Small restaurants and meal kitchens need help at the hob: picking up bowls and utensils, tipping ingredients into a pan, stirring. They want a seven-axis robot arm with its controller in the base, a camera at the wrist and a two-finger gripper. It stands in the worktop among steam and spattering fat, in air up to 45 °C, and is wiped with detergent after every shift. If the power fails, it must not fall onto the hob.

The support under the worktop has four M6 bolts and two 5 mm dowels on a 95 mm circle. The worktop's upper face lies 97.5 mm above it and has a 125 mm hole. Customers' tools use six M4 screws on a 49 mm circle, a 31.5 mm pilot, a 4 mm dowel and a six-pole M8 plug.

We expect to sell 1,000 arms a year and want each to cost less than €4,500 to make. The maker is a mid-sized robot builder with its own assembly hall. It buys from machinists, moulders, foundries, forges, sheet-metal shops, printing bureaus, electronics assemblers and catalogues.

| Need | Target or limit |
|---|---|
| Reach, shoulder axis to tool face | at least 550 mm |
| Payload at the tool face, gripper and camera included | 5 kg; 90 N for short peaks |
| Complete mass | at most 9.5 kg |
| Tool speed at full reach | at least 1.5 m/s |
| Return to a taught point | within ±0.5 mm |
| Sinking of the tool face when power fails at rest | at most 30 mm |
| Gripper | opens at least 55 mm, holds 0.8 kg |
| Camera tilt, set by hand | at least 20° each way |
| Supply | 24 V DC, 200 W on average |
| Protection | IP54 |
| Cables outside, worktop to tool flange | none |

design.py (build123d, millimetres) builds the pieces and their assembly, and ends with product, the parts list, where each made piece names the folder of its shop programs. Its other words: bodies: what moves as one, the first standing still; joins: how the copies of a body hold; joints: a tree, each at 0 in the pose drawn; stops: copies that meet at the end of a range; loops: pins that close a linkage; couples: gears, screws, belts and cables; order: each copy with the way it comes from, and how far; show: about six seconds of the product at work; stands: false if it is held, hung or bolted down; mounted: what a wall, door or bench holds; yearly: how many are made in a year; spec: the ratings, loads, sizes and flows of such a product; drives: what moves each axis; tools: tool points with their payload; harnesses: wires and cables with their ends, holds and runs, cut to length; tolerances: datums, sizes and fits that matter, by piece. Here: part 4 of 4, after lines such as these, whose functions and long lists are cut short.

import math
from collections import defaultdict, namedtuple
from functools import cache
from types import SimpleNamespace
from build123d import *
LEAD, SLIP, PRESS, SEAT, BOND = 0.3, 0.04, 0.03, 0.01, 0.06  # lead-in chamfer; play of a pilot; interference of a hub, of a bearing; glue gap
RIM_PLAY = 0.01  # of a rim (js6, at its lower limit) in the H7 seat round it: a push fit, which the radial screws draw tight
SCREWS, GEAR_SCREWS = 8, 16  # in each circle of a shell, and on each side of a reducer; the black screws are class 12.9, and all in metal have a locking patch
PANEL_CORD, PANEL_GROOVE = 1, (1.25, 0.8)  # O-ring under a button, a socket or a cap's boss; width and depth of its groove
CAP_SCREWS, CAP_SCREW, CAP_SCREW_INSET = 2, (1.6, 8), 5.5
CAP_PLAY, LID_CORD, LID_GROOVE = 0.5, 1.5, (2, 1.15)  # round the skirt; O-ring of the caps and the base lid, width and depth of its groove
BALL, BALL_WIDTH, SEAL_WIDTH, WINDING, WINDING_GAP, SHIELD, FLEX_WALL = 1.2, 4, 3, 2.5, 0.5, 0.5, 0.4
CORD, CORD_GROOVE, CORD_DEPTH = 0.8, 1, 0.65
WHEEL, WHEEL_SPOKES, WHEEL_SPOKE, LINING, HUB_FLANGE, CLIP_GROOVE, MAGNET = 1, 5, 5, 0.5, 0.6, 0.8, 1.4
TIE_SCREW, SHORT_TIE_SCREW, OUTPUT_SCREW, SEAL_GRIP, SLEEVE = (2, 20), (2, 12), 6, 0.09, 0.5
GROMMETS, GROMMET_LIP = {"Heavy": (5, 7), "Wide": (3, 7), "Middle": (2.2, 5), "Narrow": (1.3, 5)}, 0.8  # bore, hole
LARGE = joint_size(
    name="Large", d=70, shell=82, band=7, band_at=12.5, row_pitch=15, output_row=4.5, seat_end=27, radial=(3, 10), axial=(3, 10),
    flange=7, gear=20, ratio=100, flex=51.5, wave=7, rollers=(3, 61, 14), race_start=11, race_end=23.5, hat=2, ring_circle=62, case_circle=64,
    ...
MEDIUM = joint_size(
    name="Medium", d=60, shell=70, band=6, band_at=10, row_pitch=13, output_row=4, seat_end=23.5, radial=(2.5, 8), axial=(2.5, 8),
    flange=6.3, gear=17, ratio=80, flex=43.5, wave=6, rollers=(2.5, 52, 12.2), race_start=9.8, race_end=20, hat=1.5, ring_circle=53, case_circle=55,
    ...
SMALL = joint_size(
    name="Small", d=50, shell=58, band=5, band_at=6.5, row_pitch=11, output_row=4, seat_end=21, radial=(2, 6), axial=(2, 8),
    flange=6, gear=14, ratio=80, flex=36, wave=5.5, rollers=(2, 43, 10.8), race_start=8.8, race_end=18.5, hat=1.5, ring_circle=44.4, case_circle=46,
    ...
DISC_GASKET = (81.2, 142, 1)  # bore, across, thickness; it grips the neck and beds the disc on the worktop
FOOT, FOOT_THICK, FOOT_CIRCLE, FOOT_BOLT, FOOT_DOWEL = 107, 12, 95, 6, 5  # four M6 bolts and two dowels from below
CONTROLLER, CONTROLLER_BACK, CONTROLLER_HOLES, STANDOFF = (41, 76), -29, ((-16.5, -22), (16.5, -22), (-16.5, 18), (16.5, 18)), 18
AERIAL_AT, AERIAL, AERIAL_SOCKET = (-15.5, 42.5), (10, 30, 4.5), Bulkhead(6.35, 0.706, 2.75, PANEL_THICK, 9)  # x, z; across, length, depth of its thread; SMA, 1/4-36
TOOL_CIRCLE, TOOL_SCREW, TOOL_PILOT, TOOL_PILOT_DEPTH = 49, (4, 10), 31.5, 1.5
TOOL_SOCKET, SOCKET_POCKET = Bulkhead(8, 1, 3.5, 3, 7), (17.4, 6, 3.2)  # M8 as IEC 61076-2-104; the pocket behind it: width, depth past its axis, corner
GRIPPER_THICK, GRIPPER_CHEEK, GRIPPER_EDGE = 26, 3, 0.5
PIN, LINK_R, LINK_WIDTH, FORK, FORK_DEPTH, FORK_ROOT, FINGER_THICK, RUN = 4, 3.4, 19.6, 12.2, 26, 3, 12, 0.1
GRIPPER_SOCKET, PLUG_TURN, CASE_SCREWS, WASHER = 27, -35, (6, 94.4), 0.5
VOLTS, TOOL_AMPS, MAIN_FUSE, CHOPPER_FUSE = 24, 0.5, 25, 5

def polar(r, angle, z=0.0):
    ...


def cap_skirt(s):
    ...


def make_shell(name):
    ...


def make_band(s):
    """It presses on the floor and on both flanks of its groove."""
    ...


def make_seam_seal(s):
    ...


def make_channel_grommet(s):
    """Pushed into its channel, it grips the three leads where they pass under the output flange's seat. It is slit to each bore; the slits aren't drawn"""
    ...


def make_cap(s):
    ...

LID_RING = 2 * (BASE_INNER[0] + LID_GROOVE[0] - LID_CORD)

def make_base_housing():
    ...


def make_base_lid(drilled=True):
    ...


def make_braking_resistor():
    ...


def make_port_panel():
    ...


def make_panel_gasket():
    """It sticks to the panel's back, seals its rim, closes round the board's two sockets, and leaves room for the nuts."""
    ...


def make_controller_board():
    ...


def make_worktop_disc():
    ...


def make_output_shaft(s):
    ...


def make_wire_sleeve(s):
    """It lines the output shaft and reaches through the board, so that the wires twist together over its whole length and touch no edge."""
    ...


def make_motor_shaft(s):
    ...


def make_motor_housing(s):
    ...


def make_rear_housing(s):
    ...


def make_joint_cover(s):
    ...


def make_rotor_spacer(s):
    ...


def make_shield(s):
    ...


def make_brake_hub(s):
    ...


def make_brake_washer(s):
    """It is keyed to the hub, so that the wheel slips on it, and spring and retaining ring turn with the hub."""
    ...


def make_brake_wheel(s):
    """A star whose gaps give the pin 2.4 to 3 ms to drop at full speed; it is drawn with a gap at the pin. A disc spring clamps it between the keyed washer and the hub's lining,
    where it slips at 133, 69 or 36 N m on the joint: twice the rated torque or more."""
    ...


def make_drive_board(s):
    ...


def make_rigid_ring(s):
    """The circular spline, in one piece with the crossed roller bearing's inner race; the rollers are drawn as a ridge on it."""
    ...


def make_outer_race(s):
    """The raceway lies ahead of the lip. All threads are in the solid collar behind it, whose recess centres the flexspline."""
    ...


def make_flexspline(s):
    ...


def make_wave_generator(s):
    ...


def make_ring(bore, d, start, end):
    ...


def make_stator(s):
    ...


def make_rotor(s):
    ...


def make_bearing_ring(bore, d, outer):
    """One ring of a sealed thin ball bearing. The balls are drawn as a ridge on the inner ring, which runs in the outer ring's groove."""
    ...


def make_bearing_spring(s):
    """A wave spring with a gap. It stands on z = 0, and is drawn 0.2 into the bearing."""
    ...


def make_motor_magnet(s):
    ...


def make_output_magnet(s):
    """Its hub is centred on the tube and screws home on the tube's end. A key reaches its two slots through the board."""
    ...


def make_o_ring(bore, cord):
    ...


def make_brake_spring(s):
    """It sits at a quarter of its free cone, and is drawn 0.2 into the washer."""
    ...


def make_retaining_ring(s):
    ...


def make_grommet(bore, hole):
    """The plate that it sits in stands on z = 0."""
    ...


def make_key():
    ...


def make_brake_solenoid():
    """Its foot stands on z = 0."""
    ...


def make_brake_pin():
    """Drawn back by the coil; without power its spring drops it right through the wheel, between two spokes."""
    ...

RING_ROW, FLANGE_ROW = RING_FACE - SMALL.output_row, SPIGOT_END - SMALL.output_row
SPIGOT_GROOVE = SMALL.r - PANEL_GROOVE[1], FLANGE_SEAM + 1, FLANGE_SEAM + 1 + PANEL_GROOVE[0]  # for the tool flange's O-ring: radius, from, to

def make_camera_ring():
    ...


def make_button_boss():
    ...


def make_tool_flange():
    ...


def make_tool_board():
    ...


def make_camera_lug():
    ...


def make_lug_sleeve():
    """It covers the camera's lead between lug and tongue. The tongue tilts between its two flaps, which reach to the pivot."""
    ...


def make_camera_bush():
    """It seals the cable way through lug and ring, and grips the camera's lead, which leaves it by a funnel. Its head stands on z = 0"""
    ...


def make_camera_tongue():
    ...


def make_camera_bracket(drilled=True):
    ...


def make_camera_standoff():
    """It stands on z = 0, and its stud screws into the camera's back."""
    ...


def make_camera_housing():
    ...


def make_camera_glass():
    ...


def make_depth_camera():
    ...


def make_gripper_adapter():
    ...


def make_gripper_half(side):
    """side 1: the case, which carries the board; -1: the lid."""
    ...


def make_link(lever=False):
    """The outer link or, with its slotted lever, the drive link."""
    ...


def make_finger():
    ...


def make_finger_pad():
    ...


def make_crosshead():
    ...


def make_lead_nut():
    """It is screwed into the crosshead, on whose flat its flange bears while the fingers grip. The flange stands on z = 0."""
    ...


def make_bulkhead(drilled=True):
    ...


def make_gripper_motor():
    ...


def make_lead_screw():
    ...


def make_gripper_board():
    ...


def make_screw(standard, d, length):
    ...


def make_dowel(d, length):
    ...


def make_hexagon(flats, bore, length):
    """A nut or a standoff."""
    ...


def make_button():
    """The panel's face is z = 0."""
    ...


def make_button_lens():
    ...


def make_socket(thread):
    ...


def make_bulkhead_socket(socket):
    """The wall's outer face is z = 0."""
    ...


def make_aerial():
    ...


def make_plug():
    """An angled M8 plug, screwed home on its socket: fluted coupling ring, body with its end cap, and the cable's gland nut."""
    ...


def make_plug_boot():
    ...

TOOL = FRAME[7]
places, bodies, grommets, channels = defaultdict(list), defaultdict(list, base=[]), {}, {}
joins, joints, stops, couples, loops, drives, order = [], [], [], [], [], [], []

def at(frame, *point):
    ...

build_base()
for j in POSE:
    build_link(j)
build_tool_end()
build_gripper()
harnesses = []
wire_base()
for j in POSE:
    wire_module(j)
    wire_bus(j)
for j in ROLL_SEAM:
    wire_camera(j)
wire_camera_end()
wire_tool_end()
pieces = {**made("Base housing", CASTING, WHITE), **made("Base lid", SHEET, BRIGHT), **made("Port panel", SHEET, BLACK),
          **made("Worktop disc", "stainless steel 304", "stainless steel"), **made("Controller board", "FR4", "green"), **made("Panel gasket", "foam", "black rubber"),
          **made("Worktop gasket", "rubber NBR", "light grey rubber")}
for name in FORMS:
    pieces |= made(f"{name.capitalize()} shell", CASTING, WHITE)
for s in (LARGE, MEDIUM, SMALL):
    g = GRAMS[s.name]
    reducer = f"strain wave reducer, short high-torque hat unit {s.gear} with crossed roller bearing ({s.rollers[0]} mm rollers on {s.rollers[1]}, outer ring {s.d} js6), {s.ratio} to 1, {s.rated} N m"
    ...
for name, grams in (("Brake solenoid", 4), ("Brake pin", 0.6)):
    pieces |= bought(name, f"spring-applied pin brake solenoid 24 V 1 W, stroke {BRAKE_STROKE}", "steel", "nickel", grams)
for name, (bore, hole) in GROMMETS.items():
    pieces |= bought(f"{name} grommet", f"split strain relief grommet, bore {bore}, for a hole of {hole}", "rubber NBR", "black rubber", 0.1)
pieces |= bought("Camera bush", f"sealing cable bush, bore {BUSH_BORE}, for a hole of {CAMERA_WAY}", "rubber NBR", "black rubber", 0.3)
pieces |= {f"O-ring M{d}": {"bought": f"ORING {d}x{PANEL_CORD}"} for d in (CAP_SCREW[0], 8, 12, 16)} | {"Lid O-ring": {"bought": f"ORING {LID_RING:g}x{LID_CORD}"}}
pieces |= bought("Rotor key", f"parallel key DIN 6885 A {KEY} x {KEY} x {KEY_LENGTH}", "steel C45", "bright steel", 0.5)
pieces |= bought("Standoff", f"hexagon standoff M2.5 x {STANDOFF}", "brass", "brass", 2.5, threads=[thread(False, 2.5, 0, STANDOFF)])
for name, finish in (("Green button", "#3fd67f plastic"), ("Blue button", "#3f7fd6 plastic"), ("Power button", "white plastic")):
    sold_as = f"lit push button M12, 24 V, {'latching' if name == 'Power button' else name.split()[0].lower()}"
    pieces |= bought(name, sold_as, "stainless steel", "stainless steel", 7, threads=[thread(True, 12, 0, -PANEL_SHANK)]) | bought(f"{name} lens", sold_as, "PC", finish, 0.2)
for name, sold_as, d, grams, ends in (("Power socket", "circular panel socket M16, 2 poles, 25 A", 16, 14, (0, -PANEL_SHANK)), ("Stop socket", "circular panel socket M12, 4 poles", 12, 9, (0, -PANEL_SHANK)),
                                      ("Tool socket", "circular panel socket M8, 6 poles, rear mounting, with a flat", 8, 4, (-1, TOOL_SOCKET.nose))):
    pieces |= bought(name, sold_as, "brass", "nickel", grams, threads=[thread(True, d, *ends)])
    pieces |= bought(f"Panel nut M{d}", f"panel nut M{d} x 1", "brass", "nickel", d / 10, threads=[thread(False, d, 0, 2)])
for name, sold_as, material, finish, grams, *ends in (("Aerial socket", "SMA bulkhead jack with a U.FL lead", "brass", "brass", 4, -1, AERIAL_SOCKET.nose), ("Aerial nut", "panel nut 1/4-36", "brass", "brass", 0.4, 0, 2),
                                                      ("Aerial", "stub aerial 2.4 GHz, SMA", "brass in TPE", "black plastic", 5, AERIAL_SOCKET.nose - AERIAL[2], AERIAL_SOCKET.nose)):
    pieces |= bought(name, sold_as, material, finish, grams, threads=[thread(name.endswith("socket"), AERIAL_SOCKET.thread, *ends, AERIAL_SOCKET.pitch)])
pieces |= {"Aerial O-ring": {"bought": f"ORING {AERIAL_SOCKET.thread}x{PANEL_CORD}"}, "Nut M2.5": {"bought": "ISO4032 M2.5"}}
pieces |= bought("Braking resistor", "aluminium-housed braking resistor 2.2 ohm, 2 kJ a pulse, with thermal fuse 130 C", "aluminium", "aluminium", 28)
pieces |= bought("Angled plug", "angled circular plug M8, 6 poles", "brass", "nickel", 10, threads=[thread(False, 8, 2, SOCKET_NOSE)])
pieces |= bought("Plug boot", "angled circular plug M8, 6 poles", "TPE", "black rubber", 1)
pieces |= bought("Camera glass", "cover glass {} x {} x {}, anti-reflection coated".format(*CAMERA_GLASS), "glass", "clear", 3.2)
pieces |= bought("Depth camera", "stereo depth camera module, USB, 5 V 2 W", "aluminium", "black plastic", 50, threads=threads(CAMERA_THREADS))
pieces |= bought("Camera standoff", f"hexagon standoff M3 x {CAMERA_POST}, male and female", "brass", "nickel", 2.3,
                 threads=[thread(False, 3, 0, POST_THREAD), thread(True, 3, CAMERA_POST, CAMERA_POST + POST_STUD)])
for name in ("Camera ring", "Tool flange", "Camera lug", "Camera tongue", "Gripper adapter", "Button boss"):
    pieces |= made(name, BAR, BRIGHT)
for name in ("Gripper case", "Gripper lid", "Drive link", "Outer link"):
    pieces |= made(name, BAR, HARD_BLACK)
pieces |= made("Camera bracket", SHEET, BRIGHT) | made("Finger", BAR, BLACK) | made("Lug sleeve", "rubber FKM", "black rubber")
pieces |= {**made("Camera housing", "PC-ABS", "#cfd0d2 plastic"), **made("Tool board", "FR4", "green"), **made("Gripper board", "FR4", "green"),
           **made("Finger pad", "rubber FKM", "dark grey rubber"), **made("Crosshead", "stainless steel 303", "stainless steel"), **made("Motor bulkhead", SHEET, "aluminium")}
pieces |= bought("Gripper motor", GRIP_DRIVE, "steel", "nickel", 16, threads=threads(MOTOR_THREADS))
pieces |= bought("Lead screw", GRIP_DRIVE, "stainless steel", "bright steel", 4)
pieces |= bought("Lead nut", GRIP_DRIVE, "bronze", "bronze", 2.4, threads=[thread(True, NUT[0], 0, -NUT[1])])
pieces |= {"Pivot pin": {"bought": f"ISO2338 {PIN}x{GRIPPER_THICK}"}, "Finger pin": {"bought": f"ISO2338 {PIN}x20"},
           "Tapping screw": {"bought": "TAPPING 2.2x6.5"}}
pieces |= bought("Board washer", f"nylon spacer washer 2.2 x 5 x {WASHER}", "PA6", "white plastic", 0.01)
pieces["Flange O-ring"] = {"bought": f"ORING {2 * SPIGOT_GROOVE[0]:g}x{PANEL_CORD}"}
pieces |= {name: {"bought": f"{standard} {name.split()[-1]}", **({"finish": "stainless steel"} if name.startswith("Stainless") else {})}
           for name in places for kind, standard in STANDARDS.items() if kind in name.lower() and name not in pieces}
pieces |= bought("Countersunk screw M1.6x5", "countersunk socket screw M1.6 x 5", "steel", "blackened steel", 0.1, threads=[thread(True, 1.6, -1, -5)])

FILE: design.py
def copies(name, piece):
    return [place * piece for place in places[name]]


if __name__ == "__main__":
    assembly = Compound(children=[
        *copies("Base housing", make_base_housing()),  # Base housing
        *copies("Worktop disc", make_worktop_disc()),  # Worktop disc
        *copies("Worktop gasket", make_ring(*DISC_GASKET[:2], 0, DISC_GASKET[2])),  # Worktop gasket
        *copies("Controller board", make_controller_board()),  # Controller board
        *copies("Standoff", make_hexagon(5, 2.5, STANDOFF)),  # Standoff
        *copies("Cap screw M2.5x6", make_screw("ISO4762", 2.5, 6)),  # Cap screw M2.5x6
        *copies("Panel gasket", make_panel_gasket()),  # Panel gasket
        *copies("Port panel", make_port_panel()),  # Port panel
        *copies("Aerial O-ring", make_o_ring(AERIAL_SOCKET.thread, PANEL_CORD)),  # Aerial O-ring
        *copies("Aerial socket", make_bulkhead_socket(AERIAL_SOCKET)),  # Aerial socket
        *copies("Aerial nut", make_hexagon(8, AERIAL_SOCKET.thread, 2)),  # Aerial nut
        *copies("Aerial", make_aerial()),  # Aerial
        *copies("O-ring M16", make_o_ring(16, PANEL_CORD)),  # O-ring M16
        *copies("Power socket", make_socket(16)),  # Power socket
        *copies("Panel nut M16", make_hexagon(19, 16, 2)),  # Panel nut M16
        *copies("O-ring M12", make_o_ring(12, PANEL_CORD)),  # O-ring M12
        *copies("Stop socket", make_socket(12)),  # Stop socket
        *copies("Panel nut M12", make_hexagon(14, 12, 2)),  # Panel nut M12
        *copies("Power button", make_button()),  # Power button
        *copies("Power button lens", make_button_lens()),  # Power button lens
        *copies("Large motor housing", make_motor_housing(LARGE)),  # Large motor housing
        *copies("Large rear housing", make_rear_housing(LARGE)),  # Large rear housing
        *copies("Large motor shaft", make_motor_shaft(LARGE)),  # Large motor shaft
        *copies("Large output shaft", make_output_shaft(LARGE)),  # Large output shaft
        *copies("Large wire sleeve", make_wire_sleeve(LARGE)),  # Large wire sleeve
        *copies("Rotor key", make_key()),  # Rotor key
        *copies("Large rotor", make_rotor(LARGE)),  # Large rotor
        *copies("Large rotor spacer", make_rotor_spacer(LARGE)),  # Large rotor spacer
        *copies("Large brake hub", make_brake_hub(LARGE)),  # Large brake hub
        *copies("Large brake lining", make_ring(LARGE.lining, 2 * LARGE.wheel_root, 0, LINING)),  # Large brake lining
        *copies("Large brake wheel", make_brake_wheel(LARGE)),  # Large brake wheel
        *copies("Large brake washer", make_brake_washer(LARGE)),  # Large brake washer
        *copies("Large brake spring", make_brake_spring(LARGE)),  # Large brake spring
        *copies("Large retaining ring", make_retaining_ring(LARGE)),  # Large retaining ring
        *copies("Large shaft seal", make_ring(LARGE.nose, LARGE.shaft_ball[0] + SEAT + SEAL_GRIP, 0, SEAL_WIDTH)),  # Large shaft seal
        *copies("Bearing 6705 outer ring", make_bearing_ring(LARGE.shaft, LARGE.shaft_ball[0], outer=True)),  # Bearing 6705 outer ring
        *copies("Bearing 6705 inner ring", make_bearing_ring(LARGE.shaft, LARGE.shaft_ball[0], outer=False)),  # Bearing 6705 inner ring
        *copies("Large bearing spring", make_bearing_spring(LARGE)),  # Large bearing spring
        *copies("Large stator", make_stator(LARGE)),  # Large stator
        *copies("Large O-ring", make_o_ring(LARGE.cord_bore, CORD)),  # Large O-ring
        *copies("Large flexspline", make_flexspline(LARGE)),  # Large flexspline
        *copies("Large wave generator", make_wave_generator(LARGE)),  # Large wave generator
        *copies("Large crossed roller race", make_outer_race(LARGE)),  # Large crossed roller race
        *copies("Large rigid ring", make_rigid_ring(LARGE)),  # Large rigid ring
        *copies("Cap screw M3x10", make_screw("ISO4762", 3, 10)),  # Cap screw M3x10
        *copies("Cap screw M3x6", make_screw("ISO4762", 3, 6)),  # Cap screw M3x6
        *copies("Large shield", make_shield(LARGE)),  # Large shield
        *copies("Large motor encoder ring", make_motor_magnet(LARGE)),  # Large motor encoder ring
        *copies("Bearing 6702 outer ring", make_bearing_ring(LARGE.tube, LARGE.tube_ball[0], outer=True)),  # Bearing 6702 outer ring
        *copies("Bearing 6702 inner ring", make_bearing_ring(LARGE.tube, LARGE.tube_ball[0], outer=False)),  # Bearing 6702 inner ring
        *copies("Large output encoder ring", make_output_magnet(LARGE)),  # Large output encoder ring
        *copies("Brake solenoid", make_brake_solenoid()),  # Brake solenoid
        *copies("Brake pin", make_brake_pin()),  # Brake pin
        *copies("Cap screw M2x6", make_screw("ISO4762", 2, 6)),  # Cap screw M2x6
        *copies("Large drive board", make_drive_board(LARGE)),  # Large drive board
        *copies("Large joint cover", make_joint_cover(LARGE)),  # Large joint cover
        *copies("Heavy grommet", make_grommet(*GROMMETS["Heavy"])),  # Heavy grommet
        *copies("Wide grommet", make_grommet(*GROMMETS["Wide"])),  # Wide grommet
        *copies("Narrow grommet", make_grommet(*GROMMETS["Narrow"])),  # Narrow grommet
        *copies("Cap screw M2x20", make_screw("ISO4762", 2, 20)),  # Cap screw M2x20
        *copies("Sealing countersunk screw M3x10", make_screw("ISO14581", *LARGE.radial)),  # Sealing countersunk screw M3x10
        *copies("Large band", make_band(LARGE)),  # Large band
        *copies("Large seam seal", make_seam_seal(LARGE)),  # Large seam seal
        *copies("Lid O-ring", make_o_ring(LID_RING, LID_CORD)),  # Lid O-ring
        *copies("Base lid", make_base_lid()),  # Base lid
        *copies("Braking resistor", make_braking_resistor()),  # Braking resistor
        *copies("Nut M2.5", make_hexagon(5, 2.5, 2)),  # Nut M2.5
        *copies("Countersunk screw M2.5x8", make_screw("ISO10642", 2.5, 8)),  # Countersunk screw M2.5x8
        *copies("Shoulder shell", make_shell("shoulder")),  # Shoulder shell
        *copies("Upper arm shell", make_shell("upper arm")),  # Upper arm shell
        *copies("Large channel grommet", make_channel_grommet(LARGE)),  # Large channel grommet
        *copies("Cap screw M4x8", make_screw("ISO4762", 4, 8)),  # Cap screw M4x8
        *copies("Dowel pin 4x8", make_dowel(*LARGE.dowel)),  # Dowel pin 4x8
        *copies("O-ring M1.6", make_o_ring(CAP_SCREW[0], PANEL_CORD)),  # O-ring M1.6
        *copies("Large cap O-ring", make_o_ring(2 * cap_skirt(LARGE), LID_CORD)),  # Large cap O-ring
        *copies("Large cap", make_cap(LARGE)),  # Large cap

        *copies("Cap screw M1.6x8", make_screw("ISO4762", *CAP_SCREW)),  # Cap screw M1.6x8
        *copies("Medium motor housing", make_motor_housing(MEDIUM)),  # Medium motor housing
        *copies("Medium rear housing", make_rear_housing(MEDIUM)),  # Medium rear housing
        *copies("Medium motor shaft", make_motor_shaft(MEDIUM)),  # Medium motor shaft
        *copies("Medium output shaft", make_output_shaft(MEDIUM)),  # Medium output shaft
        *copies("Medium wire sleeve", make_wire_sleeve(MEDIUM)),  # Medium wire sleeve
        *copies("Medium rotor", make_rotor(MEDIUM)),  # Medium rotor
        *copies("Medium rotor spacer", make_rotor_spacer(MEDIUM)),  # Medium rotor spacer
        *copies("Medium brake hub", make_brake_hub(MEDIUM)),  # Medium brake hub
        *copies("Medium brake lining", make_ring(MEDIUM.lining, 2 * MEDIUM.wheel_root, 0, LINING)),  # Medium brake lining
        *copies("Medium brake wheel", make_brake_wheel(MEDIUM)),  # Medium brake wheel
        *copies("Medium brake washer", make_brake_washer(MEDIUM)),  # Medium brake washer
        *copies("Medium brake spring", make_brake_spring(MEDIUM)),  # Medium brake spring
        *copies("Medium retaining ring", make_retaining_ring(MEDIUM)),  # Medium retaining ring
        *copies("Medium shaft seal", make_ring(MEDIUM.nose, MEDIUM.shaft_ball[0] + SEAT + SEAL_GRIP, 0, SEAL_WIDTH)),  # Medium shaft seal
        *copies("Bearing 6704 outer ring", make_bearing_ring(MEDIUM.shaft, MEDIUM.shaft_ball[0], outer=True)),  # Bearing 6704 outer ring
        *copies("Bearing 6704 inner ring", make_bearing_ring(MEDIUM.shaft, MEDIUM.shaft_ball[0], outer=False)),  # Bearing 6704 inner ring
        *copies("Medium bearing spring", make_bearing_spring(MEDIUM)),  # Medium bearing spring
        *copies("Medium stator", make_stator(MEDIUM)),  # Medium stator
        *copies("Medium O-ring", make_o_ring(MEDIUM.cord_bore, CORD)),  # Medium O-ring
        *copies("Medium flexspline", make_flexspline(MEDIUM)),  # Medium flexspline
        *copies("Medium wave generator", make_wave_generator(MEDIUM)),  # Medium wave generator
        *copies("Medium crossed roller race", make_outer_race(MEDIUM)),  # Medium crossed roller race
        *copies("Medium rigid ring", make_rigid_ring(MEDIUM)),  # Medium rigid ring
        *copies("Cap screw M2.5x8", make_screw("ISO4762", 2.5, 8)),  # Cap screw M2.5x8
        *copies("Medium shield", make_shield(MEDIUM)),  # Medium shield
        *copies("Medium motor encoder ring", make_motor_magnet(MEDIUM)),  # Medium motor encoder ring
        *copies("Bearing 6701 outer ring", make_bearing_ring(MEDIUM.tube, MEDIUM.tube_ball[0], outer=True)),  # Bearing 6701 outer ring
        *copies("Bearing 6701 inner ring", make_bearing_ring(MEDIUM.tube, MEDIUM.tube_ball[0], outer=False)),  # Bearing 6701 inner ring
        *copies("Medium output encoder ring", make_output_magnet(MEDIUM)),  # Medium output encoder ring
        *copies("Medium drive board", make_drive_board(MEDIUM)),  # Medium drive board
        *copies("Medium joint cover", make_joint_cover(MEDIUM)),  # Medium joint cover
        *copies("Middle grommet", make_grommet(*GROMMETS["Middle"])),  # Middle grommet
        *copies("Sealing countersunk screw M2.5x8", make_screw("ISO14581", *MEDIUM.radial)),  # Sealing countersunk screw M2.5x8
        *copies("Medium band", make_band(MEDIUM)),  # Medium band
        *copies("Medium seam seal", make_seam_seal(MEDIUM)),  # Medium seam seal
        *copies("Elbow shell", make_shell("elbow")),  # Elbow shell
        *copies("Forearm shell", make_shell("forearm")),  # Forearm shell
        *copies("Medium channel grommet", make_channel_grommet(MEDIUM)),  # Medium channel grommet
        *copies("Cap screw M3x8", make_screw("ISO4762", 3, 8)),  # Cap screw M3x8
        *copies("Medium cap O-ring", make_o_ring(2 * cap_skirt(MEDIUM), LID_CORD)),  # Medium cap O-ring
        *copies("Medium cap", make_cap(MEDIUM)),  # Medium cap
        *copies("Small motor housing", make_motor_housing(SMALL)),  # Small motor housing
        *copies("Small rear housing", make_rear_housing(SMALL)),  # Small rear housing
        *copies("Small motor shaft", make_motor_shaft(SMALL)),  # Small motor shaft
        *copies("Small output shaft", make_output_shaft(SMALL)),  # Small output shaft
        *copies("Small wire sleeve", make_wire_sleeve(SMALL)),  # Small wire sleeve
        *copies("Small rotor", make_rotor(SMALL)),  # Small rotor
        *copies("Small rotor spacer", make_rotor_spacer(SMALL)),  # Small rotor spacer
        *copies("Small brake hub", make_brake_hub(SMALL)),  # Small brake hub
        *copies("Small brake lining", make_ring(SMALL.lining, 2 * SMALL.wheel_root, 0, LINING)),  # Small brake lining
        *copies("Small brake wheel", make_brake_wheel(SMALL)),  # Small brake wheel
        *copies("Small brake washer", make_brake_washer(SMALL)),  # Small brake washer
        *copies("Small brake spring", make_brake_spring(SMALL)),  # Small brake spring
        *copies("Small retaining ring", make_retaining_ring(SMALL)),  # Small retaining ring
        *copies("Small shaft seal", make_ring(SMALL.nose, SMALL.shaft_ball[0] + SEAT + SEAL_GRIP, 0, SEAL_WIDTH)),  # Small shaft seal
        *copies("Bearing 6703 outer ring", make_bearing_ring(SMALL.shaft, SMALL.shaft_ball[0], outer=True)),  # Bearing 6703 outer ring
        *copies("Bearing 6703 inner ring", make_bearing_ring(SMALL.shaft, SMALL.shaft_ball[0], outer=False)),  # Bearing 6703 inner ring
        *copies("Small bearing spring", make_bearing_spring(SMALL)),  # Small bearing spring
        *copies("Small stator", make_stator(SMALL)),  # Small stator
        *copies("Small O-ring", make_o_ring(SMALL.cord_bore, CORD)),  # Small O-ring
        *copies("Small flexspline", make_flexspline(SMALL)),  # Small flexspline
        *copies("Small wave generator", make_wave_generator(SMALL)),  # Small wave generator
        *copies("Small crossed roller race", make_outer_race(SMALL)),  # Small crossed roller race
        *copies("Small rigid ring", make_rigid_ring(SMALL)),  # Small rigid ring
        *copies("Cap screw M2x8", make_screw("ISO4762", 2, 8)),  # Cap screw M2x8
        *copies("Small shield", make_shield(SMALL)),  # Small shield
        *copies("Small motor encoder ring", make_motor_magnet(SMALL)),  # Small motor encoder ring
        *copies("Bearing 6700 outer ring", make_bearing_ring(SMALL.tube, SMALL.tube_ball[0], outer=True)),  # Bearing 6700 outer ring
        *copies("Bearing 6700 inner ring", make_bearing_ring(SMALL.tube, SMALL.tube_ball[0], outer=False)),  # Bearing 6700 inner ring
        *copies("Small output encoder ring", make_output_magnet(SMALL)),  # Small output encoder ring
        *copies("Small drive board", make_drive_board(SMALL)),  # Small drive board
        *copies("Small joint cover", make_joint_cover(SMALL)),  # Small joint cover
        *copies("Sealing countersunk screw M2x6", make_screw("ISO14581", *SMALL.radial)),  # Sealing countersunk screw M2x6
        *copies("Small band", make_band(SMALL)),  # Small band
        *copies("Small seam seal", make_seam_seal(SMALL)),  # Small seam seal
        *copies("Wrist shell", make_shell("wrist")),  # Wrist shell
        *copies("Hand shell", make_shell("hand")),  # Hand shell
        *copies("Dowel pin 3x6", make_dowel(*SMALL.dowel)),  # Dowel pin 3x6
        *copies("Small channel grommet", make_channel_grommet(SMALL)),  # Small channel grommet
        *copies("Small cap O-ring", make_o_ring(2 * cap_skirt(SMALL), LID_CORD)),  # Small cap O-ring
        *copies("Small cap", make_cap(SMALL)),  # Small cap
        *copies("Camera ring", make_camera_ring()),  # Camera ring
        *copies("Camera lug", make_camera_lug()),  # Camera lug
        *copies("Countersunk screw M2.5x10", make_screw("ISO10642", 2.5, 10)),  # Countersunk screw M2.5x10
        *copies("Lug sleeve", make_lug_sleeve()),  # Lug sleeve
        *copies("Camera bush", make_camera_bush()),  # Camera bush
        *copies("Camera tongue", make_camera_tongue()),  # Camera tongue
        *copies("Camera bracket", make_camera_bracket()),  # Camera bracket
        *copies("Depth camera", make_depth_camera()),  # Depth camera
        *copies("Camera standoff", make_camera_standoff()),  # Camera standoff
        *copies("Button screw M3x8", make_screw("ISO7380", 3, 8)),  # Button screw M3x8
        *copies("Stainless countersunk screw M3x10", make_screw("ISO10642", 3, 10)),  # Stainless countersunk screw M3x10
        *copies("Stainless cap screw M2.5x8", make_screw("ISO4762", 2.5, 8)),  # Stainless cap screw M2.5x8
        *copies("Tool board", make_tool_board()),  # Tool board
        *copies("Camera housing", make_camera_housing()),  # Camera housing
        *copies("Camera glass", make_camera_glass()),  # Camera glass
        *copies("Tapping screw", make_screw("TAPPING", 2.2, 6.5)),  # Tapping screw
        *copies("Tool flange", make_tool_flange()),  # Tool flange
        *copies("Button boss", make_button_boss()),  # Button boss
        *copies("Flange O-ring", make_o_ring(2 * SPIGOT_GROOVE[0], PANEL_CORD)),  # Flange O-ring
        *copies("Green button", make_button()),  # Green button
        *copies("Green button lens", make_button_lens()),  # Green button lens
        *copies("Blue button", make_button()),  # Blue button
        *copies("Blue button lens", make_button_lens()),  # Blue button lens
        *copies("O-ring M8", make_o_ring(8, PANEL_CORD)),  # O-ring M8
        *copies("Tool socket", make_bulkhead_socket(TOOL_SOCKET)),  # Tool socket
        *copies("Gripper case", make_gripper_half(1)),  # Gripper case
        *copies("Gripper lid", make_gripper_half(-1)),  # Gripper lid
        *copies("Gripper motor", make_gripper_motor()),  # Gripper motor
        *copies("Lead screw", make_lead_screw()),  # Lead screw
        *copies("Motor bulkhead", make_bulkhead()),  # Motor bulkhead
        *copies("Countersunk screw M1.6x5", make_screw("ISO10642", 1.6, 5)),  # Countersunk screw M1.6x5
        *copies("Crosshead", make_crosshead()),  # Crosshead
        *copies("Lead nut", make_lead_nut()),  # Lead nut
        *copies("Pivot pin", make_dowel(PIN, GRIPPER_THICK)),  # Pivot pin
        *copies("Board washer", make_ring(2.2, 5, 0, WASHER)),  # Board washer
        *copies("Gripper board", make_gripper_board()),  # Gripper board
        *copies("Cap screw M2x5", make_screw("ISO4762", 2, 5)),  # Cap screw M2x5
        *copies("Finger", make_finger()),  # Finger
        *copies("Finger pad", make_finger_pad()),  # Finger pad
        *copies("Drive link", make_link(lever=True)),  # Drive link
        *copies("Outer link", make_link()),  # Outer link
        *copies("Finger pin", make_dowel(PIN, 20)),  # Finger pin
        *copies("Panel nut M8", make_hexagon(10, 8, 2)),  # Panel nut M8
        *copies("Cap screw M2x12", make_screw("ISO4762", 2, 12)),  # Cap screw M2x12
        *copies("Cap screw M2x16", make_screw("ISO4762", 2, 16)),  # Cap screw M2x16
        *copies("Gripper adapter", make_gripper_adapter()),  # Gripper adapter
        *copies("Stainless cap screw M4x10", make_screw("ISO4762", *TOOL_SCREW)),  # Stainless cap screw M4x10
        *copies("Angled plug", make_plug()),  # Angled plug
        *copies("Plug boot", make_plug_boot()),  # Plug boot
    ])

RIMS = {f"{s.name} output shaft": (s, s.output_row) for s in (LARGE, MEDIUM, SMALL)} | {"Camera ring": (SMALL, FLANGE_ROW)}

product = {
    "name": "Seven-axis kitchen robot arm with wrist camera and gripper",
    "yearly": 1000,
    "pieces": pieces,
    "bodies": dict(bodies),
    "joins": joins,
    "joints": joints,
    "stops": stops,
    "couples": couples,
    "loops": loops,
    "drives": drives,
    "tools": [{"on": "Tool flange-1", "at": at(TOOL, 0, 0, 0), "payload_kg": 5}],
    "harnesses": harnesses,
    "order": order,
    "tolerances": {name: {"features": [{"at": at(Location(), *polar(s.r - RIM_PLAY / 2, 180 / SCREWS, z)), "size": [0, 2 * RIM_PLAY]}]} for name, (s, z) in RIMS.items()},
    "show": [{"move": {"J1": 30, "J2": 50, "J4": 2, "J6": -43, "J7": 9}, "seconds": 1.2},
             {"move": {"grip": 28}, "seconds": 1.6},
             {"move": {"J1": -70, "J2": 35, "J3": -20, "J4": -5, "J6": -30}, "seconds": 1.3},
             {"move": {"J3": -40, "J5": 75, "J6": -45, "J7": 110}, "seconds": 1.2},
             {"move": {"J1": 0, "J2": 0, "J3": 0, "J4": 0, "J5": 0, "J6": 0, "J7": 0, "grip": 0}, "seconds": 1.5}],
    "stands": False,
    "mounted": ["Base housing-1"],
    # IP54 is the arm's rating: the camera has vents, the gripper an open front, and the data sockets under the worktop open mouths
    "spec": {"grams": 7800 + 600, "volts": VOLTS, "watts": 200, "ip": 54, "mates": [["Tool flange-1", f"PCD {TOOL_CIRCLE}"], ["Base housing-1", f"PCD {FOOT_CIRCLE}"]],
             "loads": [{"on": "Tool flange-1", "newtons": 90, "way": [0, 0, -1], "at": at(TOOL, 0, 0, 0)}]},  # the peak payload, 9 kg
}
